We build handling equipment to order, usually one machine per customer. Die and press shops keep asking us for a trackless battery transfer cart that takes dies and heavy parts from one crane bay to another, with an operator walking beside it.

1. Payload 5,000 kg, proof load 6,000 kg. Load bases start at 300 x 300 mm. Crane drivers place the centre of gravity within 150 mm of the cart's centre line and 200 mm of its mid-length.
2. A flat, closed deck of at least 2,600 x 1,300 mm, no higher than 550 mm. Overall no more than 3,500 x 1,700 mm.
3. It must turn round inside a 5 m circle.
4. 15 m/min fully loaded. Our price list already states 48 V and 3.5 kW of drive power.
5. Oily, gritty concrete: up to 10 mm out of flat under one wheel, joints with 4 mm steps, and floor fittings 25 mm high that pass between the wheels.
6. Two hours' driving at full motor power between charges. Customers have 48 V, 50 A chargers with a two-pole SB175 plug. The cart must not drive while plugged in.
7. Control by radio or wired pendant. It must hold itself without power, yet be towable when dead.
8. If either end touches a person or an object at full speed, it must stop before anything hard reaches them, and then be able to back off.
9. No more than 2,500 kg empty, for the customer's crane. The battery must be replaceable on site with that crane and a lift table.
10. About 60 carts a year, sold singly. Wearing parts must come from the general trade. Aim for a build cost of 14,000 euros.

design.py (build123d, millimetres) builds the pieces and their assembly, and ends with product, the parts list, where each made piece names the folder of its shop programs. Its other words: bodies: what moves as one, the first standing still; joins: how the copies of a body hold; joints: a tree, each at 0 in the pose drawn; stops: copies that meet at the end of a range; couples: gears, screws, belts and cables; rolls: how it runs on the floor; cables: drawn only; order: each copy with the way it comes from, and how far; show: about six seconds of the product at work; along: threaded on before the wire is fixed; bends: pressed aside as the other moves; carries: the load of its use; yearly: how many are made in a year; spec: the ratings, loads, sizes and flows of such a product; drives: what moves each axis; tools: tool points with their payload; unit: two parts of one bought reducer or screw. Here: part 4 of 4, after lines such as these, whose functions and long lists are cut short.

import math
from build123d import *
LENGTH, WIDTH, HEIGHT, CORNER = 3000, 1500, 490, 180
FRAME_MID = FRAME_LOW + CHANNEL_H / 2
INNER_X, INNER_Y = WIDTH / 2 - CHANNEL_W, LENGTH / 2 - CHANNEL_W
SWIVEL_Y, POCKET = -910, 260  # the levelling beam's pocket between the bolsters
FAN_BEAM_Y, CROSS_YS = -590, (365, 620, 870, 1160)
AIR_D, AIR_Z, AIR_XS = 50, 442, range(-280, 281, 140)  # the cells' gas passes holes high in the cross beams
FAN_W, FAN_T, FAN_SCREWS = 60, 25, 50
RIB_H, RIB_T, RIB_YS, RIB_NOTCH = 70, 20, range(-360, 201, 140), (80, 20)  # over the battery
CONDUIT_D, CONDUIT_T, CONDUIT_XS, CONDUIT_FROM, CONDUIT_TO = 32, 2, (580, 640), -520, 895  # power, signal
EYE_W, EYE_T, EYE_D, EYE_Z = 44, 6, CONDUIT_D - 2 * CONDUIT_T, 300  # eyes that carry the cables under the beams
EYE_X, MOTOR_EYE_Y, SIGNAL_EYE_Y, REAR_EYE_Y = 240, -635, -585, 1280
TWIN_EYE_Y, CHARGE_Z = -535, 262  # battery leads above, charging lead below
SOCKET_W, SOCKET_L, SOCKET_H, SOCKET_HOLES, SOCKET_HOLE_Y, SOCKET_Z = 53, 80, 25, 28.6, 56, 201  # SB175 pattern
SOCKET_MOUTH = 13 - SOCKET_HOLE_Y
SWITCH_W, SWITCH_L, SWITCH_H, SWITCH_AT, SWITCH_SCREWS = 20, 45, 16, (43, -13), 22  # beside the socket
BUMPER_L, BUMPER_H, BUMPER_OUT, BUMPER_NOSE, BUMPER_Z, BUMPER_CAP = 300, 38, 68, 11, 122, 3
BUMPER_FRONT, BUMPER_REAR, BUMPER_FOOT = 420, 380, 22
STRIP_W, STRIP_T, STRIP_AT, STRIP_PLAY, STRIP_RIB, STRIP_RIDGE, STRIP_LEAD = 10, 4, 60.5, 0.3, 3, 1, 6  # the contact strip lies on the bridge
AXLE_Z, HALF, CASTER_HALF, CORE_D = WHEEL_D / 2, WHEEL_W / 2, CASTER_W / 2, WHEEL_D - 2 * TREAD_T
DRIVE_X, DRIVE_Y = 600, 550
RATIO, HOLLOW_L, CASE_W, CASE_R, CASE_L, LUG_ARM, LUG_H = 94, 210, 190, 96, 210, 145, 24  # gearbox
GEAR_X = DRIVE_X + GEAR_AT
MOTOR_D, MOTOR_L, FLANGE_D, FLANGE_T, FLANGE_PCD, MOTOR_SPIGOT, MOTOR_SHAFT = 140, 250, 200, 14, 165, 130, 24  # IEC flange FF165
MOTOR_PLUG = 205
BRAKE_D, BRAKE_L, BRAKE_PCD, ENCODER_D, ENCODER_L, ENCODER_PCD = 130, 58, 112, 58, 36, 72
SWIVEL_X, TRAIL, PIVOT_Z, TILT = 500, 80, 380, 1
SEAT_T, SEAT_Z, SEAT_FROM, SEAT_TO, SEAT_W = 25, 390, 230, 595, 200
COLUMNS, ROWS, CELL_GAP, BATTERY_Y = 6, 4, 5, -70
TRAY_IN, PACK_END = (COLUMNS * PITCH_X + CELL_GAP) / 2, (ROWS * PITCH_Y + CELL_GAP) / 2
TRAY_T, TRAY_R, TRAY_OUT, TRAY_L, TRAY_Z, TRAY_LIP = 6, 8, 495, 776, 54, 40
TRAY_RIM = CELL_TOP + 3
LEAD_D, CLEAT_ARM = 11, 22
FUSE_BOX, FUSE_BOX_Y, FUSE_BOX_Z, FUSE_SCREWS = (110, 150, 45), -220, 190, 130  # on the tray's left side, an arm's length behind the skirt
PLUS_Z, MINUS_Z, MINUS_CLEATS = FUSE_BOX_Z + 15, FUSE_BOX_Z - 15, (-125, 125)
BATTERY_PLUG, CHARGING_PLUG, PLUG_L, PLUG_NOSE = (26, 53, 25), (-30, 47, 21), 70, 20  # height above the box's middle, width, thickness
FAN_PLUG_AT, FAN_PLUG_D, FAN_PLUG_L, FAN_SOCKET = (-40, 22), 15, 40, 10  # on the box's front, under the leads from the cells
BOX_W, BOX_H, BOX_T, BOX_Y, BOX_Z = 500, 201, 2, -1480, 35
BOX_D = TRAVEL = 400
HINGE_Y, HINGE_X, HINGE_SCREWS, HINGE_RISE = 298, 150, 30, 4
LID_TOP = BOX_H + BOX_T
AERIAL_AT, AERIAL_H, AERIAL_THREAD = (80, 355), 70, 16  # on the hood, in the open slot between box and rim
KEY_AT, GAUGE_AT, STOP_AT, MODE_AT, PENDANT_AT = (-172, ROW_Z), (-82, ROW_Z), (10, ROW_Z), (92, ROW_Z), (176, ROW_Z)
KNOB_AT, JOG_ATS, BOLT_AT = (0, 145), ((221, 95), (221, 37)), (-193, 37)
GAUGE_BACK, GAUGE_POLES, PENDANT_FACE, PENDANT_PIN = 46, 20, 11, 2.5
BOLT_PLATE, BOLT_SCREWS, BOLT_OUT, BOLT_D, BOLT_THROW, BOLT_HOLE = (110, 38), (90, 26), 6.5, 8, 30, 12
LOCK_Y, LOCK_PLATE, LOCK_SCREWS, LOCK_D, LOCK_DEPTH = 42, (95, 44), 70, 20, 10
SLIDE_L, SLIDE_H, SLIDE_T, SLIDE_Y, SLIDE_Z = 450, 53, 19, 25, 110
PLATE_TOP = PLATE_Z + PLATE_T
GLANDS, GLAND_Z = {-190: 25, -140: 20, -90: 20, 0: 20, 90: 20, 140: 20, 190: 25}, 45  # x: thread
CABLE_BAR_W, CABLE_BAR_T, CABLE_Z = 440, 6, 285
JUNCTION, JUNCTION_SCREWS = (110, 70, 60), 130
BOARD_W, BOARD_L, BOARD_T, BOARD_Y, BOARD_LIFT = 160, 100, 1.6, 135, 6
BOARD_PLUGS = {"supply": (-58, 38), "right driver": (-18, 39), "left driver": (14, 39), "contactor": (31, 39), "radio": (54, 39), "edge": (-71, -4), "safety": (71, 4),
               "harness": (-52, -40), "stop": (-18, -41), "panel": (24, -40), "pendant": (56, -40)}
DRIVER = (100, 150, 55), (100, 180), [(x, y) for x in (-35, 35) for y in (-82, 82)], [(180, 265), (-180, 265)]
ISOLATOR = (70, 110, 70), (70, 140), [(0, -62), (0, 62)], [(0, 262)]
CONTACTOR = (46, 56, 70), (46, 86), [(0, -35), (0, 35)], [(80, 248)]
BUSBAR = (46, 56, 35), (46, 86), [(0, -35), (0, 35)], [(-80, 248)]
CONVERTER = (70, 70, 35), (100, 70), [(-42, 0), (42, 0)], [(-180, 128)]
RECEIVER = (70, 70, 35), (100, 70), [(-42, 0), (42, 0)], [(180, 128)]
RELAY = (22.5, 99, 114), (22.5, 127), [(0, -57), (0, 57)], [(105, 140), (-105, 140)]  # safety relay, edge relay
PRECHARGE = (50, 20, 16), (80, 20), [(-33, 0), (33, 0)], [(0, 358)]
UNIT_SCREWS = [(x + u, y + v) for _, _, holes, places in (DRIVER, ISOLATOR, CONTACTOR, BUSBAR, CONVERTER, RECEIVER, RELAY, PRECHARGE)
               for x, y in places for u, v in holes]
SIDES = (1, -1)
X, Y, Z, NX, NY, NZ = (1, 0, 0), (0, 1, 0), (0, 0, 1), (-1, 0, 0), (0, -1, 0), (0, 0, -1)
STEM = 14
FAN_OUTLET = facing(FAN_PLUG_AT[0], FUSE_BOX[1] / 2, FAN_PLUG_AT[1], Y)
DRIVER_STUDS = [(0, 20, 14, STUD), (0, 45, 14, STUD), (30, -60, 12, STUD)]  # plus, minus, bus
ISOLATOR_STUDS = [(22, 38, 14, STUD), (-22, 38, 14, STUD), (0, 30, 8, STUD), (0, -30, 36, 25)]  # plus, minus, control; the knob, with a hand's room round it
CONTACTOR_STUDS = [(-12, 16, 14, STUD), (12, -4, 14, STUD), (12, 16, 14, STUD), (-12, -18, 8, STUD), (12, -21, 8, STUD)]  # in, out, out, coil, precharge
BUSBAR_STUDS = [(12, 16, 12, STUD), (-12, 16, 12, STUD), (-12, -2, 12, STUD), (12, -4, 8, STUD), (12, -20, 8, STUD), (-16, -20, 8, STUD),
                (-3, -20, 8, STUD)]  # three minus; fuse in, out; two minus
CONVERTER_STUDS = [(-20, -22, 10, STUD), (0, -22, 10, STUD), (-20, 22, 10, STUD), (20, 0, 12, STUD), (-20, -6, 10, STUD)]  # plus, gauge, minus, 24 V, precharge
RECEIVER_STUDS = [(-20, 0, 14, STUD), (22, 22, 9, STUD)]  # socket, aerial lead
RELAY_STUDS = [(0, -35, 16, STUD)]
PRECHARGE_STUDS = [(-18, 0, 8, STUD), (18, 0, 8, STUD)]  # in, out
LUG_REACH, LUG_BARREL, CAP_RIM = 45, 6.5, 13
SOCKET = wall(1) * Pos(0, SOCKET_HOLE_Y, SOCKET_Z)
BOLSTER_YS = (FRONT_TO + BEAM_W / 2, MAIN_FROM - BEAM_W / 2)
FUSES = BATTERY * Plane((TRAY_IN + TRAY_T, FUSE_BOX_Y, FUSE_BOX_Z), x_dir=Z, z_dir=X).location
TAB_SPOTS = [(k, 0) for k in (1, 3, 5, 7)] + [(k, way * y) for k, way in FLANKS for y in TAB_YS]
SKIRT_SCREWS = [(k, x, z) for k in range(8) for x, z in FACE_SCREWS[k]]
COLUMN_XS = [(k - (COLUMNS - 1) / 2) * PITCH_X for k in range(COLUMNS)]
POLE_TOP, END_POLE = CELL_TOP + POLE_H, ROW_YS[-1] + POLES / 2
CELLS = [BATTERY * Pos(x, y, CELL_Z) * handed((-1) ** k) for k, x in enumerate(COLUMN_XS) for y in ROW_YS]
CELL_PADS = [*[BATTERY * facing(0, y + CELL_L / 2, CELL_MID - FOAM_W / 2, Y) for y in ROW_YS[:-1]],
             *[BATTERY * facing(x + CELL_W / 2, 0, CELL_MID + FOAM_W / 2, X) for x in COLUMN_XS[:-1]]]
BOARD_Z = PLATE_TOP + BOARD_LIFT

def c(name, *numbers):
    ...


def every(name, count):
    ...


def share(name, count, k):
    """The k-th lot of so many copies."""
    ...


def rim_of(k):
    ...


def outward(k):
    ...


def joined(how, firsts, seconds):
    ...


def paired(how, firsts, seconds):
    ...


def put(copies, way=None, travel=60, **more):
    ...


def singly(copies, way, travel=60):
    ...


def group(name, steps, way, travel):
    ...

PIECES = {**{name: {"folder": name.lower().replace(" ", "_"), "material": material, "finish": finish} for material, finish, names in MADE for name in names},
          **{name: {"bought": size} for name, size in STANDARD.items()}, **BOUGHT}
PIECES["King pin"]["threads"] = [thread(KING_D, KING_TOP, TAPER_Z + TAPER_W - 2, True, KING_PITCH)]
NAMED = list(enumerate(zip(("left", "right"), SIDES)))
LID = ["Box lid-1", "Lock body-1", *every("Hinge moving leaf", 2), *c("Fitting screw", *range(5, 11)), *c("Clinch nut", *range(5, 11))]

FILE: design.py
PANEL_PARTS = [*[f"{name}-1" for name in ("Pull knob", "Knob washer", "Knob nut", "Key switch", "Key", "Stop button", "Mode switch", "Mode lever",
                                          "Charge gauge", "Gauge window", "Gauge ring", "Pendant socket", "Pendant insert", "Bridging plug")],
               *every("Pendant screw", 4), *every("Pendant nut", 4), *every("Legend ring", 2), *every("Jog button", 2), *every("Jog cap", 2), *every("Contact block", 5)]
UNITS = [*every("Motor driver", 2), "Isolator-1", "Contactor-1", "Distribution block-1", "Converter-1", "Radio receiver-1", "Safety relay-1", "Edge relay-1",
         "Precharge resistor-1"]
BODIES = {
    "frame": [],
    "beam": [*every("Beam cheek", 2), *every("Seat plate", 2), "Pivot pin-1", "Keeper plate-1", *every("Keeper bolt", 2), *every("Swivel housing", 2),
             *every("Swivel screw", 8), *every("Dust cap", 2), *every("Thrust bearing housing washer", 2), *every("Taper bearing cup", 2),
             *every("Grease nipple", 2)],
    "drawer": ["Control box-1", "Box hood-1", *every("Hood screw", 4), *every("Hinge fixed leaf", 2), *c("Fitting screw", 1, 2, 3, 4, 11, 12, 13, 14), "Lock strike-1",
               *c("Clinch nut", 1, 2, 3, 4, *range(11, 19)), "Loop tray-1", "Bolt plate-1", "Aerial-1", "Aerial nut-1",
               *every("Slide runner", 2), *every("Runner screw", 6), *PANEL_PARTS, *every("Small gland", 5), *every("Small gland nut", 5), *every("Large gland", 2),
               *every("Large gland nut", 2), *every("Plate standoff", 4), "Mounting plate-1", *every("Plate screw", 4), *UNITS,
               *every("Unit screw", len(UNIT_SCREWS)), *every("Board standoff", 6), "Control board-1", *every("Board screw", 6)],
    "lid": LID, "lock lever": ["Lock lever-1", "Lock cam-1", "Cam screw-1"], "bolt": ["Bolt rod-1"],
}
JOINTS = [
    # The beam follows an uneven floor against its two buffers, which take 2 kNm of roll before it meets a stop bar
    {"name": "levelling", "type": "hinge", "on": "frame", "moves": "beam", "at": [0, SWIVEL_Y, PIVOT_Z], "axis": Y, "range": [-TILT, TILT],
     "holds_by": ["Beam buffer-1", "Seat plate-1"]},
    {"name": "drawer", "type": "slide", "on": "frame", "moves": "drawer", "at": [0, BOX_Y + SLIDE_Y + SLIDE_L / 2, BOX_Z + SLIDE_Z], "axis": NY, "range": [0, TRAVEL],
     "after": {"drawer bolt": BOLT_THROW}},
    {"name": "drawer bolt", "type": "slide", "on": "drawer", "moves": "bolt", "at": [BOLT_AT[0], BOX_Y - BOLT_OUT, BOX_Z + BOLT_AT[1]], "axis": X,
     "range": [0, BOLT_THROW]},
    {"name": "lid", "type": "hinge", "on": "drawer", "moves": "lid", "at": [0, BOX_Y + HINGE_Y, BOX_Z + LID_TOP + HINGE_RISE], "axis": NX, "range": [0, 90],
     "after": {"drawer bolt": BOLT_THROW, "drawer": TRAVEL, "lid lock": 90}, "holds_by": ["Hinge fixed leaf-1", "Hinge moving leaf-1"]},
    {"name": "lid lock", "type": "hinge", "on": "lid", "moves": "lock lever", "at": [0, BOX_Y + LOCK_Y, BOX_Z + LID_TOP], "axis": Z, "range": [0, 90]},
]
for k, (hand, side) in NAMED:
    n = k + 1
    BODIES[f"{hand} wheel"] = [*[f"{name}-{n}" for name in ("Drive shaft", "Drive wheel core", "Tyre", "Wheel key", "Gearbox key", "Gearbox output")],
                               *share("Seal sleeve", 2, k), *share("Roller bearing inner ring", 2, k), *share("End plate", 2, k), *share("End screw", 4, k)]
    BODIES[f"{hand} rotor"] = [f"{name}-{n}" for name in ("Motor rotor", "Gearbox input", "Brake disc", "Encoder hub")]
    BODIES[f"{hand} fork"] = [*[f"{name}-{n}" for name in ("Fork crown", "King pin", "King pin nut", "Thrust bearing shaft washer", "Taper bearing cone", "Caster axle",
                                                           "Distance tube")],
                              *share("Fork leg", 2, k), *share("Crown bolt", 6, k), *share("Axle spacer", 2, k), *share("Axle shim", 2, k),
                              *share("Ball bearing inner ring", 2, k), f"End plate-{n + 4}", *share("End screw", 2, k + 4)]
    BODIES[f"{hand} caster wheel"] = [f"Caster wheel core-{n}", f"Caster tyre-{n}", *share("Ball bearing outer ring", 2, k)]
    JOINTS += [
        {"name": f"{hand} wheel", "type": "hinge", "on": "frame", "moves": f"{hand} wheel", "at": [side * DRIVE_X, DRIVE_Y, AXLE_Z], "axis": X},
        {"name": f"{hand} rotor", "type": "hinge", "on": "frame", "moves": f"{hand} rotor", "at": [side * GEAR_X, DRIVE_Y + CASE_L + MOTOR_L / 2, AXLE_Z], "axis": Y},
        {"name": f"{hand} swivel", "type": "hinge", "on": "beam", "moves": f"{hand} fork", "at": [side * SWIVEL_X, SWIVEL_Y, SEAT_Z], "axis": Z},
        {"name": f"{hand} caster wheel", "type": "hinge", "on": f"{hand} fork", "moves": f"{hand} caster wheel", "at": [side * SWIVEL_X, SWIVEL_Y + TRAIL, AXLE_Z],
         "axis": X},
    ]

# MAG fillet welds; the deck is stitch welded
MAINS, BOLSTERS, DECK = every("Main beam", 2), every("Bolster", 2), ["Deck plate-1"]
CROSS_MEMBERS = [*every("Cross beam", len(CROSS_YS)), "Fan beam-1", *every("Deck rib", len(RIB_YS))]
JOINS = [
    *[[rim_of(k), rim_of(k + 1), "weld"] for k in range(8)],
    *joined("weld", DECK, [*map(rim_of, range(8)), *MAINS, *BOLSTERS, *every("Front beam", 2), *CROSS_MEMBERS, "Pivot pad-1", *every("Stop bar", 2)]),
    *joined("weld", MAINS, ["Bolster-2", "Rear rim-1", *CROSS_MEMBERS]),
    *joined("weld", every("Front beam", 2) + every("Slide hanger", 2), ["Bolster-1", "End rim-1"]),
    *joined("weld", BOLSTERS, [*every("Side rim", 2), "Pivot pad-1", *every("Stop bar", 2)]),
    *paired("weld", every("Battery rail", 2), MAINS), *paired("weld", every("Guide pin", 2), every("Battery rail", 2)),
    *paired("weld", every("Corner post", 8), [rim_of(k - k % 2) for k in range(8)]),
    *paired("weld", ["Bolt post-1", *every("Skirt post", 4)], [rim_of(k) for k in (0, 0, 4, 2, 6)]),
    *paired("weld", every("Skirt tab", len(TAB_SPOTS)), [rim_of(k) for k, _ in TAB_SPOTS]),
    ["Towing eye-1", "End rim-1", "weld"], *paired("weld", every("Tail foot", 2), MAINS),
    ["Cable bar-1", "Bolster-2", "weld"], ["Socket bracket-1", "Corner rim-1", "weld"], ["Twin eye-1", "Main beam-1", "weld"],
    *joined("weld", every("Beam cheek", 2), every("Seat plate", 2)),
    *joined("weld", ["Battery tray-1"], every("Tray end", 2)), *joined("weld", ["Lock strike-1", "Loop tray-1"], ["Control box-1"]),
    *paired("press", every("Clinch nut", 18), ["Box hood-1"] * 4 + ["Box lid-1"] * 6 + ["Control box-1"] * 8),
    *paired("glue", every("Side pad", 2) + every("End pad", 2) + every("Bar pad", 3), ["Battery tray-1"] * 2 + every("Tray end", 2) + every("Clamp bar", 3)),
    *paired("glue", every("Cell pad", len(CELL_PADS)), c("Cell", *range(ROWS + 1, 2 * ROWS), *range(2, (COLUMNS - 1) * ROWS, ROWS))),
    *paired("press", every("Dowel", 10), c("Bearing housing", 1, 1, 2, 2, 3, 3, 4, 4) + ["Pivot block-1"] * 2),
    *joined("rests", every("Cell", len(CELLS)), ["Battery tray-1"]),
    *joined("press", every("Pivot bush", 2), ["Pivot block-1"]), *joined("glue", every("Pivot washer", 2), ["Pivot block-1"]),
    *joined("press", every("Plate standoff", 4), ["Control box-1"]), *joined("press", every("Board standoff", 6), ["Mounting plate-1"]),
    *paired("glue", every("Contact strip", 4), every("Bumper", 4)),
    *[join for k in range(4) for join in joined("glue", share("Bumper cap", 2, k), c("Bumper", k + 1))],
    *paired("glue", every("Tyre", 2) + every("Caster tyre", 2), every("Drive wheel core", 2) + every("Caster wheel core", 2)),
    *paired("press", every("Lead bush", 4) + every("Conduit bush", 20),
            every("Bumper rail", 4) + every("Conduit", 4) * 2 + every("Cable eye", 10) + ["Twin eye-1"] * 2),
    *paired("weld", every("Cable eye", 10), c("Bolster", 1, 1, 2, 2) + c("Main beam", 1, 1, 1, 2, 2, 2)),
    *paired("press", every("Shaft seal", 6), every("Bearing housing", 4) + every("Seal cover", 2)),
]
for k in range(2):
    n = k + 1
    JOINS += [
        *joined("weld", [*share("Outrigger", 4, k), *share("Lifting lug", 2, k), *share("Wheel guard", 2, k), f"Drive pad-{n}"], [f"Main beam-{n}", f"Side rim-{n}"]),
        *joined("weld", share("Conduit", 2, k), share("Lifting lug", 2, k)),
        *joined("weld", [f"Seam post-{n}", f"Wheel post-{n}"], [f"Side rim-{n}"]),
        *joined("weld", share("Fork leg", 2, k), [f"Fork crown-{n}"]),
        *joined("press", [f"Drive wheel core-{n}", *share("Roller bearing inner ring", 2, k)], [f"Drive shaft-{n}"]),
        *joined("press", share("Ball bearing outer ring", 2, k), [f"Caster wheel core-{n}"]),
        *joined("press", [f"{name}-{n}" for name in ("Dust cap", "Taper bearing cup")], [f"Swivel housing-{n}"]),
    ]


def frame_steps():
    steps = [put(MAINS), put(["Bolster-2"], NY), put(CROSS_MEMBERS, Z, 200)]
    for k, (_, side) in NAMED:
        steps += [put(share("Outrigger", 4, k) + share("Lifting lug", 2, k) + share("Wheel guard", 2, k), (side, 0, 0), 100),
                  put(share("Conduit", 2, k), Y, 2000), put(c("Side rim", k + 1), (side, 0, 0), 100)]
    steps += [put(["Bolster-1"], Z, 200), put(every("Front beam", 2), NY, 400), *[put([rim_of(k)], outward(k), 150) for k in (0, 4, 1, 3, 5, 7)], put(DECK, Z), put(["Towing eye-1"], NY)]
    steps += [put(["Pivot pad-1", *every("Stop bar", 2)], NZ, 350), put(every("Drive pad", 2), NZ, 150), put(every("Tail foot", 2), NZ, 300),
              *[step for n in (1, 2) for step in group(f"battery rail {n}", [put(c("Battery rail", n)), put(c("Guide pin", n), NZ)], NZ, 150)],
              put(["Cable bar-1", *every("Slide hanger", 2)], NZ, 250),
              put(["Socket bracket-1", "Twin eye-1", *every("Cable eye", 10), *every("Skirt tab", len(TAB_SPOTS))], NZ, 250),
              put(every("Corner post", 8) + every("Skirt post", 4) + ["Bolt post-1"] + every("Seam post", 2) + every("Wheel post", 2), NZ, 300)]
    return steps


def wheel_steps(core, tyre):
    return [put([core]), put([tyre], in_place="poured")]


def drive_steps(k, hand, side):
    n, out, inward = k + 1, (side, 0, 0), (-side, 0, 0)
    steps = [put(c("Drive shaft", n)), put(c("Wheel key", n), Z), *group(f"{hand} drive wheel", wheel_steps(f"Drive wheel core-{n}", f"Tyre-{n}"), out, 200),
             put(c("Seal sleeve", 2 * k + 1), out)]
    for m, way, back in ((2 * k + 1, out, inward), (2 * k + 2, inward, out)):
        steps += [*group(f"housing {m}", [put(c("Bearing housing", m)), put(share("Dowel", 2, m - 1), Z), put(c("Shaft seal", m), back),
                                          put(c("Elbow nipple", m), NZ)], way, 300),
                  put(c("Roller bearing inner ring", m) + c("Roller bearing outer ring", m), way, 300)]
    steps += [put(c("End plate", 2 * k + 1), out), put(share("End screw", 2, 2 * k), out), put(c("Blind cover", n), out), put(share("Cover bolt", 4, 2 * k), out),
              put(c("Seal sleeve", 2 * k + 2), inward, 260), *group(f"{hand} seal cover", [put(c("Seal cover", n)), put(c("Shaft seal", n + 4), inward)], inward, 260),
              put(share("Cover bolt", 4, 2 * k + 1), inward, 260), put(c("Gearbox key", n), Z, 200),
              put([f"Gearbox {part}-{n}" for part in ("case", "output", "input")], inward, 260), put(c("End plate", 2 * k + 2), inward),
              put(share("End screw", 2, 2 * k + 1), inward),
              put(c("Motor stator", n) + c("Motor rotor", n), Y, 100), put(share("Motor screw", 4, k), Y, 380),
              put(c("Brake body", n) + c("Brake disc", n), Y, 120), put(share("Brake screw", 3, k), Y, 120), put(c("Encoder body", n) + c("Encoder hub", n), Y),
              put(share("Encoder screw", 2, k), Y)]
    return [put(c("Hanger rod", n), NZ, 300), *singly([*c("Hanger nut", n, n + 2), f"Hanger washer-{n}", f"Hanger buffer-{n}"], NZ, 300),
            *group(f"{hand} drive", steps, NZ, 350), put(share("Housing bolt", 4, k), NZ, 350),
            *singly([f"Hanger buffer-{n + 2}", f"Hanger washer-{n + 2}", f"Hanger lock nut-{n}"], NZ, 150)]


def caster_steps(k, hand, side):
    n, out, inward = k + 1, (side, 0, 0), (-side, 0, 0)
    bearing = lambda m: c("Ball bearing inner ring", m) + c("Ball bearing outer ring", m)
    wheel = [*wheel_steps(f"Caster wheel core-{n}", f"Caster tyre-{n}"), put(bearing(2 * k + 1), out), put(c("Distance tube", n), inward, 150),
             put(bearing(2 * k + 2), inward),
             put(c("Axle spacer", 2 * k + 1), out), put(c("Axle spacer", 2 * k + 2), inward), put(c("Axle shim", 2 * k + 1), out), put(c("Axle shim", 2 * k + 2), inward)]
    fork = [put(c("Fork crown", n)), put(share("Fork leg", 2, k), NZ), put(c("King pin", n), Z), put(share("Crown bolt", 6, k), NZ, 280),
            *group(f"{hand} caster wheel", wheel, NZ, 250), put(c("Caster axle", n), inward, 200), put(c("End plate", n + 4), out),
            put(share("End screw", 2, k + 4), out),
            put(c("Thrust bearing shaft washer", n) + c("Thrust bearing housing washer", n), Z, 120)]
    return [put(c("Swivel housing", n), NZ, 150), put(share("Swivel screw", 4, k), Z, 100), put(c("Grease nipple", n), out, 80),
            *group(f"{hand} caster", fork, NZ, 150),
            put(c("Taper bearing cone", n) + c("Taper bearing cup", n), Z), put(c("King pin nut", n), Z), put(c("Dust cap", n), Z)]


def beam_steps():
    pivot = [put(["Pivot block-1"]), put(["Pivot bush-1"], Y, 80), put(["Pivot bush-2"], NY, 80), put(["Pivot washer-1"], Y), put(["Pivot washer-2"], NY), put(["Grease nipple-3"], NZ), put(c("Dowel", 9, 10), Z)]
    steps = [put(every("Seat plate", 2)), put(["Beam cheek-1"], NY), put(["Beam cheek-2"], Y), *group("pivot", pivot, Z, 160), put(["Pivot pin-1"], Y, 230),
             put(["Keeper plate-1"], path=[[12, 0, 0], [0, 60, 0]]), put(every("Keeper bolt", 2), Y), *[step for k, named in NAMED for step in caster_steps(k, *named)]]
    return [put(every("Beam buffer", 2), NZ, 480), *group("levelling beam", steps, NZ, 480), put(every("Block bolt", 4), NZ, 480)]


def battery_steps():
    """The battery is changed from below, as it is fitted, and no skirt comes off. A crane sets the cart on stands by its four lugs, and a lift table takes the tray;
    the three plugs are pulled, the eight bolts come out, and the table sinks 420. Below the guide pins the tray passes gearboxes, pads and guards by 20."""
    steps = [put(["Battery tray-1"]), put(every("Tray end", 2), Z, 300), put(every("Side pad", 2) + every("End pad", 2), Z, 250), put(every("Cell", len(CELLS)), Z, 340),
             put(every("Cell pad", ROWS - 1), Z, 250), put(c("Cell pad", *range(ROWS, len(CELL_PADS) + 1)), Z, 150),
             *[step for n in (1, 2, 3) for step in group(f"clamp bar {n}", [put(c("Clamp bar", n)), put(c("Bar pad", n), NZ)], Z, 60)],
             put(every("Clamp washer", 6), Z), put(every("Clamp bolt", 6), Z),
             put(every("Cell link", COLUMNS * (ROWS - 1)) + every("Cross link", COLUMNS - 1) + every("Cable lug", 2), Z), put(every("Pole bolt", 2 * len(CELLS)), Z),
             put(["Fuse box-1", "Battery plug-1", "Charging plug-1", "Fan plug-1"], X, 100), put(c("Case screw", 1, 2), X, 100),
             put(c("Cable clamp", 1, 2), Z), put(c("Cleat screw", 1, 2), Z), put(c("Cable clamp", 3, 4), NY), put(c("Cleat screw", 3, 4), NY)]
    return [*group("battery", steps, NZ, 420), put(every("Tray bolt", 8), NZ, 330)]


def fitting_steps():
    steps = [put(share("Small gland", 5, 1) + c("Large gland", 3, 4), NY, 40), put(share("Small gland nut", 5, 1) + c("Large gland nut", 3, 4), Y, 10),
             put(["Terminal box-1"], NZ, 330), put(c("Case screw", 3, 4), NZ, 330), put(["Fan-1"], Y, 80), put(every("Fan screw", 4), Y, 80),
             put(c("Conduit bush", 1, 2, 3, 4, 9, 10, 11, 12), NY, 25), put(share("Conduit bush", 4, 1), Y), put(c("Conduit bush", *range(13, 21)), X, 30)]
    for n, way, back in ((1, NY, Y), (2, Y, NY)):
        steps += [put(c("Warning lamp", n), way, 100), put(c("Lamp nut", n), back, 40)]
    return [*steps, put(["Charging socket-1"], outward(1), 120), put(every("Socket screw", 2), NZ, 200), put(every("Socket nut", 2), Z, 30),
            put(["Plug switch-1"], outward(1), 120), put(every("Switch screw", 2), NZ, 200), put(every("Switch nut", 2), Z, 30)]


def drawer_steps():
    plate = [put(["Mounting plate-1"]), put(every("Board standoff", 6), NZ), put(UNITS, Z, 100), put(every("Unit screw", len(UNIT_SCREWS)), Z, 180),
             put(["Control board-1"], Z, 180), put(every("Board screw", 6), Z, 180)]
    lid = [put(["Box lid-1"]), put(c("Clinch nut", *range(5, 11)), NZ), put(["Lock body-1", "Lock lever-1"], Z), put(c("Fitting screw", 9, 10), Z)]
    # The cam goes on at the bench and is turned open while the lid is fitted; here it comes in under the shut lid
    under_lid = [[0, 0, -20], [0, HINGE_Y, 0], [0, 0, 80]]
    from_within = [[0, 60, 0], [0, 0, 220]]
    steps = [put(["Control box-1"]), put(["Lock strike-1"], Z), put(["Loop tray-1"], Y), put(every("Plate standoff", 4), NZ),
             put(c("Clinch nut", 11, 12, 13, 14), path=from_within), put(c("Clinch nut", 15, 16), NX), put(c("Clinch nut", 17, 18), X)]
    for k, (_, side) in NAMED:
        steps += [put(c("Slide rail", k + 1) + c("Slide runner", k + 1), (side, 0, 0)), put(share("Runner screw", 3, k), (-side, 0, 0), 30)]
    fronts = (["Key switch-1", "Key-1"], ["Mode switch-1", "Mode lever-1"], ["Stop button-1", "Pull knob-1"], ["Jog button-1", "Jog cap-1"],
              ["Jog button-2", "Jog cap-2"], ["Charge gauge-1", "Gauge window-1"], ["Pendant socket-1", "Pendant insert-1", "Bridging plug-1"])
    steps += [put(every("Legend ring", 2), NY), *[put(parts, NY, 80) for parts in fronts], put(every("Contact block", 5), path=from_within),
              put(["Knob washer-1"], path=from_within), put(["Knob nut-1", "Gauge ring-1"], path=from_within),
              put(every("Pendant screw", 4), NY), put(every("Pendant nut", 4), Y),
              *group("electrics", plate, Z, 220), put(every("Plate screw", 4), Z, 220),
              put(every("Small gland", 5) + every("Large gland", 2), Y, 140), put(every("Small gland nut", 5) + every("Large gland nut", 2), NY, 20),
              *group("lid", lid, Z, 60), put(["Lock cam-1"], path=under_lid), put(["Cam screw-1"], path=under_lid),
              *group("hood", [put(["Box hood-1"]), put(every("Clinch nut", 4), NZ), put(["Aerial-1"], Z), put(["Aerial nut-1"], NZ)], Z, 60),
              put(c("Hood screw", 1, 2), X), put(c("Hood screw", 3, 4), NX),
              *[put(c("Hinge fixed leaf", n) + c("Hinge moving leaf", n), Z) for n in (1, 2)], put(every("Fitting screw", 8), Z)]
    return [*group("control drawer", steps, NZ, 300), put(share("Slide screw", 3, 0), X, 30), put(share("Slide screw", 3, 1), NX, 30)]


def bumper_steps(n, k):
    """The strip is drawn into the nose by its lead, and the rubber slides onto its rail from the end."""
    ends = (outward(k + 2), outward(k - 2))
    steps = [put(c("Bumper rail", n)), *group(f"edge {n}", [put(c("Bumper", n)), put(c("Contact strip", n), X, 320)], X, 320),
             *[put([cap], end) for cap, end in zip(share("Bumper cap", 2, n - 1), ends)]]
    return [*group(f"bumper {n}", steps, outward(k), 60), put(share("Bumper screw", 2, n - 1) + c("Lead bush", n), outward(k + 4))]


def skirt_steps():
    steps = [*group("left front skirt", [put(["Left front skirt-1"]), *bumper_steps(1, 0)], NY, 100),
             *group("right front skirt", [put(["Right front skirt-1"]), *bumper_steps(2, 0)], NY, 100),
             *group("rear skirt", [put(["Rear skirt-1"]), *bumper_steps(3, 4), *bumper_steps(4, 4)], Y, 100)]
    for k, skirts in ((1, ["Socket skirt-1"]), (2, ["Front side skirt-1", "Rear side skirt-1"]), (3, ["Corner skirt-1"]), (5, ["Corner skirt-2"]),
                      (6, ["Front side skirt-2", "Rear side skirt-2"]), (7, ["Corner skirt-3"])):
        steps.append(put(skirts, outward(k)))
    steps += [put(c("Skirt screw", *[n + 1 for n, screw in enumerate(SKIRT_SCREWS) if screw[0] == k]), outward(k)) for k in range(8)]
    return steps + [put(["Bolt plate-1", "Bolt rod-1"], path=[[12, 0, 0], [0, -80, 0]]), put(c("Fitting screw", 11, 12, 13, 14), NY)]


def run(d, body, *corners, origin=(0, 0, 0)):
    """Straight lengths through the corners, joined by bends of a little over three diameters."""
    points = [Vector(p) + Vector(origin) for p in corners]
    ways = [(b - a).normalized() for a, b in zip(points, points[1:])]
    stations = [(points[0], ways[0])]
    for corner, a, b in zip(points[1:], ways, ways[1:]):
        reach = max(3.1 * d * math.tan(math.radians(a.get_angle(b)) / 2), d / 2)
        stations += [(corner - a * reach, a), (corner + b * reach, b)]
    stations.append((points[-1], ways[-1]))
    kept = [s for s, after in zip(stations, stations[1:]) if (after[0] - s[0]).dot(s[1]) > 2] + stations[-1:]
    return [[body, [round(v, 1) for v in point], [round(v, 3) for v in way]] for point, way in kept]


def cable(d, finish, *runs):
    return {"d": d, "finish": finish, "through": [station for length in runs for station in length]}


def lead(d, finish, *corners):
    return cable(d, finish, run(d, "frame", *corners))


def inside(d, *corners):
    return run(d, "drawer", *corners, origin=(0, BOX_Y, BOX_Z))


def stud(spec, studs, k, copy=0):
    (x, y), (u, v, _, height) = spec[3][copy], studs[k]
    return (x + u, y + v, PLATE_TOP + spec[0][2] + height)


def plug(name, offset=0):
    x, y = BOARD_PLUGS[name]
    return (x + offset, BOARD_Y + y, BOARD_Z + BOARD_T + 2)


def arch(d, finish, start, end, top, *via):
    """From one terminal up, across and down to another."""
    return cable(d, finish, inside(d, start, *[(*point[:2], top) for point in (start, *via, end)], end))


def panel_lead(spot, depth, end, top, offset=0, *via):
    x, z = spot[0] + offset, spot[1]
    return cable(4, "grey plastic", inside(4, (x, depth, z), (x, depth + 16, z), *[(*point[:2], top) for point in ((x, depth + 16), *via, end)], end))


LOOP_Y = -830  # the middle fold of the service loop; the drawer's end passes it at half travel
LOOP_Z = (BOX_Z + GLAND_Z + CABLE_Z) / 2


def trailing(d, finish, x, within, onward):
    """From a unit in the drawer through its gland, folded twice behind it, and through the cable bar into the frame."""
    fold = LOOP_Y - 3.1 * d - 2
    return cable(d, finish, inside(d, *within, (x, LOOP_Y + TRAVEL / 2 - BOX_Y, GLAND_Z)),
                 run(d, "frame", (x, LOOP_Y, LOOP_Z), (x, fold, LOOP_Z), (x, fold, CABLE_Z), *onward))


def conduit_way(side, start, in_eye, in_conduit, end):
    """From x = start out through the eye under the main beam, up, and back through the signal conduit, each at its own place in the bundle."""
    y, z = SIGNAL_EYE_Y + in_eye[0], EYE_Z + in_eye[1]
    x, high = side * (CONDUIT_XS[1] + in_conduit[0]), FRAME_MID + in_conduit[1]
    return [(side * start, y, z), (x, y, z), (x, y, high), (x, end, high)]


def rearward(side, x, in_eye, in_conduit, end):
    """The same way, from the back of the terminal box."""
    return [(side * x, JUNCTION_REAR, EYE_Z + in_eye[1]), *conduit_way(side, x, in_eye, in_conduit, end)]


def forward(side, y, in_eye):
    """From the side of the terminal box through the eyes under both bolsters."""
    x, z = side * (EYE_X + in_eye[0]), EYE_Z + in_eye[1]
    return [(side * JUNCTION[0] / 2, y, z), (x, y, z), (x, FRONT_Y, z)]


def on_fuses(x, y, z):
    return tuple((FUSES * Pos(x, y, z)).position)


def to_plug(spec, offset, x, y, z):
    """From the twin eye out to x, down, and back to a plug of the fuse box, with the slack to pull it."""
    end = on_fuses(spec[0] + offset, PLUG_L, FUSE_BOX[2] + spec[2] / 2)
    return [(x, y, z), (x, y, end[2]), (end[0], end[1] - 55, end[2]), end]


def from_cells(side, z):
    """From an end pole through its clamp, and down before the tray."""
    x, high = side * COLUMN_XS[-1], POLE_TOP + LUG_BARREL
    return [(x, BATTERY_Y - END_POLE - LUG_REACH, high), (x, DROP_Y, high), (x, DROP_Y, z)]


def into_fuses(y, z):
    end = on_fuses(z - FUSE_BOX_Z, FUSE_BOX[1] / 2, FUSE_BOX[2] - 15)
    return [(end[0], y, z), end]


def from_bracket(spot, y):
    """From the back of the charging socket or of its switch, and square across from y on."""
    back = (SOCKET * Pos(spot)).position
    return [tuple(back), (back.X + back.Y - y, y, back.Z)]


POWER, RETURN_WIRE, MOTOR_CABLE, SIGNAL = "red rubber", "black rubber", "orange rubber", "grey plastic"
MOTOR_Y = DRIVE_Y + CASE_L
JUNCTION_FRONT, JUNCTION_REAR = (BOLSTER_YS[1] + way * JUNCTION[1] / 2 for way in (-1, 1))
FRONT_Y, CHARGE_Y, SWITCH_Y, DROP_Y = -1200, -1270, -1250, -512  # where leads turn
SOCKET_BACK, SWITCH_BACK = (0, SOCKET_MOUTH + SOCKET_L, SOCKET_H / 2), (SWITCH_AT[0], SWITCH_AT[1] + SWITCH_L / 2, SWITCH_H / 2)
FAN_FEED, FAN_LEAD_Z = tuple((FUSES * FAN_OUTLET * Pos(0, 0, FAN_PLUG_L)).position), CHARGE_Z - 9.5  # it passes the twin eye under the charging lead
LAMP_Y, STRIP_Y = REAR_EYE_Y - 4, REAR_EYE_Y + 4
CLEAT_Y = BATTERY_Y - PACK_END - TRAY_T - (POLE_TOP + LUG_BARREL - TRAY_RIM)
DRIVER_BACK, BLOCK_BACK, ISOLATOR_Y = DRIVER[3][0][1] + DRIVER[0][1] / 2, BOX_T + 46, 305
CABLES = [
    trailing(11, SIGNAL, 0, [plug("harness"), *[(*point[:2], 184) for point in (plug("harness"), (-100, 200), (-100, 320), (0, 355))], (0, 355, GLAND_Z)],
             [(0, JUNCTION_FRONT, CABLE_Z)]),
    lead(14, RETURN_WIRE, *from_bracket(SOCKET_BACK, CHARGE_Y), (EYE_X - 4, CHARGE_Y, EYE_Z - 3), (EYE_X - 4, -725, EYE_Z - 3), (EYE_X - 4, -660, CHARGE_Z),
         (EYE_X - 4, TWIN_EYE_Y, CHARGE_Z), *to_plug(CHARGING_PLUG, 0, 515, TWIN_EYE_Y, CHARGE_Z)),
    lead(5, SIGNAL, *forward(1, -699, (7, -3))[:2], (EYE_X + 7, SWITCH_Y, EYE_Z - 3), *from_bracket(SWITCH_BACK, SWITCH_Y)[::-1]),
    lead(4, SIGNAL, FAN_FEED, (FAN_FEED[0], -460, FAN_FEED[2]), (486, TWIN_EYE_Y, FAN_FEED[2]), (486, TWIN_EYE_Y, FAN_LEAD_Z), (200, TWIN_EYE_Y, FAN_LEAD_Z),
         (200, JUNCTION_REAR - 12, FAN_LEAD_Z), (100, JUNCTION_REAR - 12, 270), (JUNCTION[0] / 2, JUNCTION_REAR - 12, 270)),
    lead(4, SIGNAL, (-6, JUNCTION_REAR, 312), (-6, -505, 312), (-6, -505, 380), (-6, FAN_BEAM_Y + 20, 380), (-6, FAN_BEAM_Y + 20, AIR_Z - FAN_W / 2)),
    lead(LEAD_D, POWER, *from_cells(1, PLUS_Z), *into_fuses(DROP_Y, PLUS_Z)),
    lead(LEAD_D, RETURN_WIRE, *from_cells(-1, MINUS_Z), (-200, CLEAT_Y, MINUS_Z), *into_fuses(CLEAT_Y, MINUS_Z)),
    lead(5, SIGNAL, *forward(-1, -712, (-4, 0)), (4 - EYE_X, FRONT_Y, FRAME_MID), (0, FRONT_Y, FRAME_MID), (0, 15 - INNER_Y, FRAME_MID)),

    lead(5, SIGNAL, *rearward(1, 6, (8, -3), (0, -8), LAMP_Y), (CONDUIT_XS[1], LAMP_Y, EYE_Z), (BUMPER_REAR, LAMP_Y, EYE_Z),
         (BUMPER_REAR, LAMP_Y, FRAME_MID), (0, LAMP_Y, FRAME_MID), (0, INNER_Y - 15, FRAME_MID)),
    arch(9, POWER, stud(ISOLATOR, ISOLATOR_STUDS, 0), stud(CONTACTOR, CONTACTOR_STUDS, 0), 126),
    arch(9, POWER, stud(CONTACTOR, CONTACTOR_STUDS, 1), stud(DRIVER, DRIVER_STUDS, 0, 0), 126),
    arch(9, POWER, stud(CONTACTOR, CONTACTOR_STUDS, 2), stud(DRIVER, DRIVER_STUDS, 0, 1), 150, (50, 305)),
    arch(9, RETURN_WIRE, stud(ISOLATOR, ISOLATOR_STUDS, 1), stud(BUSBAR, BUSBAR_STUDS, 0), 126),
    arch(9, RETURN_WIRE, stud(BUSBAR, BUSBAR_STUDS, 1), stud(DRIVER, DRIVER_STUDS, 1, 0), 168, (-45, 318)),
    arch(9, RETURN_WIRE, stud(BUSBAR, BUSBAR_STUDS, 2), stud(DRIVER, DRIVER_STUDS, 1, 1), 116),
    arch(3, POWER, stud(ISOLATOR, ISOLATOR_STUDS, 2), stud(BUSBAR, BUSBAR_STUDS, 3), 106),
    arch(3, POWER, stud(CONVERTER, CONVERTER_STUDS, 4), stud(PRECHARGE, PRECHARGE_STUDS, 0), 92, (-120, 205), (-120, 345)),
    arch(3, POWER, stud(PRECHARGE, PRECHARGE_STUDS, 1), stud(CONTACTOR, CONTACTOR_STUDS, 4), 106, (120, 345), (120, 227)),
    panel_lead(KEY_AT, BLOCK_BACK, stud(BUSBAR, BUSBAR_STUDS, 4), 140, 0),
    panel_lead(KEY_AT, BLOCK_BACK, stud(CONVERTER, CONVERTER_STUDS, 0), 122, -9),
    panel_lead(KEY_AT, BLOCK_BACK, plug("panel", -9), 114, 9, (-120, 78), (-20, 78)),
    arch(3, RETURN_WIRE, stud(BUSBAR, BUSBAR_STUDS, 5), stud(CONVERTER, CONVERTER_STUDS, 2), 85),
    panel_lead(GAUGE_AT, GAUGE_BACK, stud(CONVERTER, CONVERTER_STUDS, 1), 128, -GAUGE_POLES / 2),
    panel_lead(GAUGE_AT, GAUGE_BACK, stud(BUSBAR, BUSBAR_STUDS, 6), 130, GAUGE_POLES / 2),
    arch(5, SIGNAL, stud(CONVERTER, CONVERTER_STUDS, 3), plug("supply"), 150),
    arch(4, SIGNAL, plug("contactor"), stud(CONTACTOR, CONTACTOR_STUDS, 3), 112),
    arch(5, SIGNAL, plug("left driver"), stud(DRIVER, DRIVER_STUDS, 2, 0), 100, (60, 200)),
    arch(5, SIGNAL, plug("right driver"), stud(DRIVER, DRIVER_STUDS, 2, 1), 100, (-60, 200)),
    arch(7, SIGNAL, plug("radio"), stud(RECEIVER, RECEIVER_STUDS, 0), 150),
    arch(7, SIGNAL, plug("safety"), stud(RELAY, RELAY_STUDS, 0, 0), 162),
    arch(6, SIGNAL, plug("edge"), stud(RELAY, RELAY_STUDS, 0, 1), 162),
    cable(3, RETURN_WIRE, inside(3, coax := stud(RECEIVER, RECEIVER_STUDS, 1), (*coax[:2], 140), (*AERIAL_AT, 140), (*AERIAL_AT, LID_TOP - STEM))),
    panel_lead(STOP_AT, BLOCK_BACK, plug("stop"), 122),
    panel_lead(MODE_AT, BLOCK_BACK, plug("panel", 9), 120),
    *[panel_lead(spot, BLOCK_BACK, plug("panel", -3 * way), 137 + 3 * way, 7 * way) for spot, way in zip(JOG_ATS, SIDES)],
    panel_lead(PENDANT_AT, 24, plug("pendant"), 114),
]
for side in SIDES:
    wire, power_x, rear_x = POWER if side > 0 else RETURN_WIRE, side * CONDUIT_XS[0], side * CONDUIT_XS[1]
    plug_y, brake_y, encoder_y = MOTOR_Y + MOTOR_PLUG, MOTOR_Y + MOTOR_L + 35, MOTOR_Y + MOTOR_L + BRAKE_L + ENCODER_L / 2
    eye_y = TWIN_EYE_Y - 6 * side
    CABLES += [
        trailing(LEAD_D, wire, side * 90, [(side * ISOLATOR[0][0] / 2, ISOLATOR_Y, GLAND_Z), (side * 90, ISOLATOR_Y, GLAND_Z)],
                 [(side * 90, eye_y, CABLE_Z), (300, eye_y, CABLE_Z), (400, eye_y, EYE_Z), *to_plug(BATTERY_PLUG, -12 * side, 560 + 10 * side, eye_y, EYE_Z)]),
        trailing(15, MOTOR_CABLE, side * 190, [(side * 190, DRIVER_BACK, GLAND_Z)],
                 [(side * 190, MOTOR_EYE_Y, CABLE_Z), (side * 400, MOTOR_EYE_Y, EYE_Z), (power_x, MOTOR_EYE_Y, EYE_Z), (power_x, MOTOR_EYE_Y, FRAME_MID),
                  (power_x, plug_y, FRAME_MID), (power_x, plug_y, AXLE_Z), (side * (GEAR_X + MOTOR_D / 2 + 49), plug_y, AXLE_Z)]),
        trailing(7, SIGNAL, side * 140, [(side * 140, DRIVER_BACK, GLAND_Z)],
                 [(side * 140, SIGNAL_EYE_Y - 8, CABLE_Z), *conduit_way(side, 400, (-8, 2), (7, 0), encoder_y), (rear_x + side * 7, encoder_y, AXLE_Z),
                  (side * (GEAR_X + ENCODER_D / 2 + 14), encoder_y, AXLE_Z)]),
        lead(5, SIGNAL, *rearward(side, 42, (-2, -6), (-7, 0), brake_y), (rear_x - side * 7, brake_y, AXLE_Z), (side * (GEAR_X + BRAKE_D / 2 + 14), brake_y, AXLE_Z)),
        lead(5, SIGNAL, *rearward(side, 24, (3, 8), (0, 8), STRIP_Y), (rear_x, STRIP_Y, EYE_Z), (side * BUMPER_REAR, STRIP_Y, EYE_Z),
             (side * BUMPER_REAR, STRIP_Y, BUMPER_Z), (side * BUMPER_REAR, LENGTH / 2 + STRIP_AT, BUMPER_Z)),
        lead(5, SIGNAL, *forward(side, -703, (6, 6)), (side * BUMPER_FRONT, FRONT_Y, EYE_Z + 6), (side * BUMPER_FRONT, FRONT_Y, BUMPER_Z),
             (side * BUMPER_FRONT, -LENGTH / 2 - STRIP_AT, BUMPER_Z)),
    ]

# Behind the drive axle or on a corner, an otherwise empty deck takes 0.7 t.
PAYLOAD, MOTOR_WATTS, MOTOR_RPM, EFFICIENCY = 5000, 1750, 1500, 0.85
SPIN = round(math.degrees(math.atan2(SWIVEL_X, DRIVE_Y - SWIVEL_Y)))
WHEEL_TORQUE = round(MOTOR_WATTS / (MOTOR_RPM * math.pi / 30) * RATIO * EFFICIENCY)

product = {
    "name": "Trackless battery transfer cart, 5 t",
    "yearly": 60,
    "pieces": PIECES,
    "bodies": BODIES,
    "joins": JOINS,
    "joints": JOINTS,
    "stops": [{"joint": "levelling", "at": TILT, "between": ["Beam cheek-1", "Stop bar-2"]},
              {"joint": "levelling", "at": -TILT, "between": ["Beam cheek-1", "Stop bar-1"]},
              *[{"joint": "drawer", "at": end, "between": ["Slide runner-1", "Slide rail-1"]} for end in (0, TRAVEL)],
              *[{"joint": "drawer bolt", "at": end, "between": ["Bolt rod-1", "Bolt plate-1"]} for end in (0, BOLT_THROW)],
              *[{"joint": "lid lock", "at": end, "between": ["Lock lever-1", "Lock body-1"]} for end in (0, 90)],
              {"joint": "lid", "at": 0, "between": ["Box lid-1", "Control box-1"]}, {"joint": "lid", "at": 90, "between": ["Hinge moving leaf-1", "Hinge fixed leaf-1"]}],
    "bends": [[f"Beam buffer-{n}", f"Seat plate-{n}"] for n in (1, 2)],
    "couples": [{"follows": f"{hand} rotor", "drive": f"{hand} wheel", "ratio": RATIO, "between": [f"Gearbox input-{k + 1}", f"Gearbox output-{k + 1}"],
                 "unit": True} for k, (hand, _) in NAMED],
    "drives": [{"joint": f"{hand} wheel", "by": [f"Motor stator-{k + 1}", f"Motor rotor-{k + 1}"], "rated": WHEEL_TORQUE, "peak": 1500,
                "speed": round(6 * MOTOR_RPM / RATIO), "brake": True} for k, (hand, _) in NAMED],
    "rolls": {"along": NY, "wheels": [["left wheel", "Tyre-1"], ["right wheel", "Tyre-2"], ["left caster wheel", "Caster tyre-1"],
                                     ["right caster wheel", "Caster tyre-2"]]},
    "tools": [{"on": "Deck plate-1", "at": [0, 0, HEIGHT], "payload_kg": PAYLOAD}],
    "carries": [{"on": DECK, "newtons": round(9.81 * PAYLOAD)}],
    # Rails:
    #   48 V, 86 A: 24 cells > 125 A fuse > battery plug > 25 mm2 leads > isolator > contactor > 16 mm2 links > two motor drivers (50 A, 90 A peak);
    #     minus through the distribution block.
    #   48 V, 50 A: charging socket > twin lead > charging plug > 63 A fuse > cells.
    #   48 V, 4 A: isolator > 10 A control fuse > key switch > converter, charge gauge, and the precharge resistor, which fills the drivers before the contactor shuts.
    #   48 V, 2 W: cells > 1 A fuse in the fuse box > fan plug > terminal box > the plug switch's closing contact > fan: 25 m3/h through the battery's bay, which
    #     needs 3.3. If the fan fails, the gas still rises out through the 93 cm2 of holes in the rear rim, and stays near 1.5% of hydrogen, which burns from 4%.
    #   24 V, 5 A: converter > control board > safety relay, edge relay, radio; 5 V for the logic from the board's regulator; the drivers feed their encoders.
    # Loads and inputs:
    #   Each motor: its driver, by a 3 x 10 mm2 cable with Hall cores, through the inner conduit. Each encoder: its driver, by a screened cable, through the outer conduit.
    #   Drivers, radio, pendant, panel, stop button, contactor and both relays: a plug each on the board, which fits no socket but its own kind. Aerial: coax to the radio.
    #   Two brakes (1 A each), the contactor's coil and the two lamps: transistors on the board. Brakes and coil are clamped at 43 V, so that the brakes bite in 45 ms.
    #   Brakes, lamps, contact strips and both stop channels share a 16-core cable as far as the terminal box. From there four cores run to each brake, for its coil
    #     and its release switch, and six to the plug switch.
    # Stops, none of which needs the processor:
    #   Each channel of the safety relay runs in series, in every mode, through the plug switch, one brake's release switch, the stop button, the radio's stop contact
    #     and the pendant's. All are shut at rest, so a broken core stops the cart too; the handset must be on, and the pendant or its bridging plug in.
    #   One output feeds the contactor, the other the brakes and the drivers' enable. It starts again only by the key, or in radio mode by the radio, and only if the
    #     contactor and both travel relays have dropped. The mode switch picks only whose commands count.
    #   The front and the rear contact strips each drop a travel relay, through the edge relay, and take that direction's permit from the drivers: the cart stops
    #     in 35 mm, of the 38 that the bumper has left. A command away from the pressed bumper picks the relay up again, so that the cart backs off.
    "cables": CABLES,
    "order": [*frame_steps(), *beam_steps(), *fitting_steps(), *[step for k, named in NAMED for step in drive_steps(k, *named)], *battery_steps(), *drawer_steps(),
              *skirt_steps()],
    "show": [{"move": {"roll": 500}, "seconds": 2, "steady": True},
             {"move": {"left swivel": 90 + SPIN, "right swivel": 90 - SPIN, "left wheel": -120, "right wheel": 120}, "seconds": 4.7},
             {"move": {"left swivel": 180, "right swivel": 180}, "seconds": 0.5},
             {"move": {"roll": 0}, "seconds": 2, "steady": True},
             {"move": {"drawer bolt": BOLT_THROW}, "seconds": 0.3}, {"move": {"drawer": TRAVEL, "lid lock": 90}, "seconds": 0.8}, {"move": {"lid": 90}, "seconds": 0.7}],
    "spec": {"size": [LENGTH + 2 * BUMPER_OUT, WIDTH, HEIGHT], "grams": 2100000, "volts": 48, "watts": 2 * MOTOR_WATTS,
             "loads": [{"on": "Deck plate-1", "newtons": round(1.2 * 9.81 * PAYLOAD), "way": NZ}]},
}
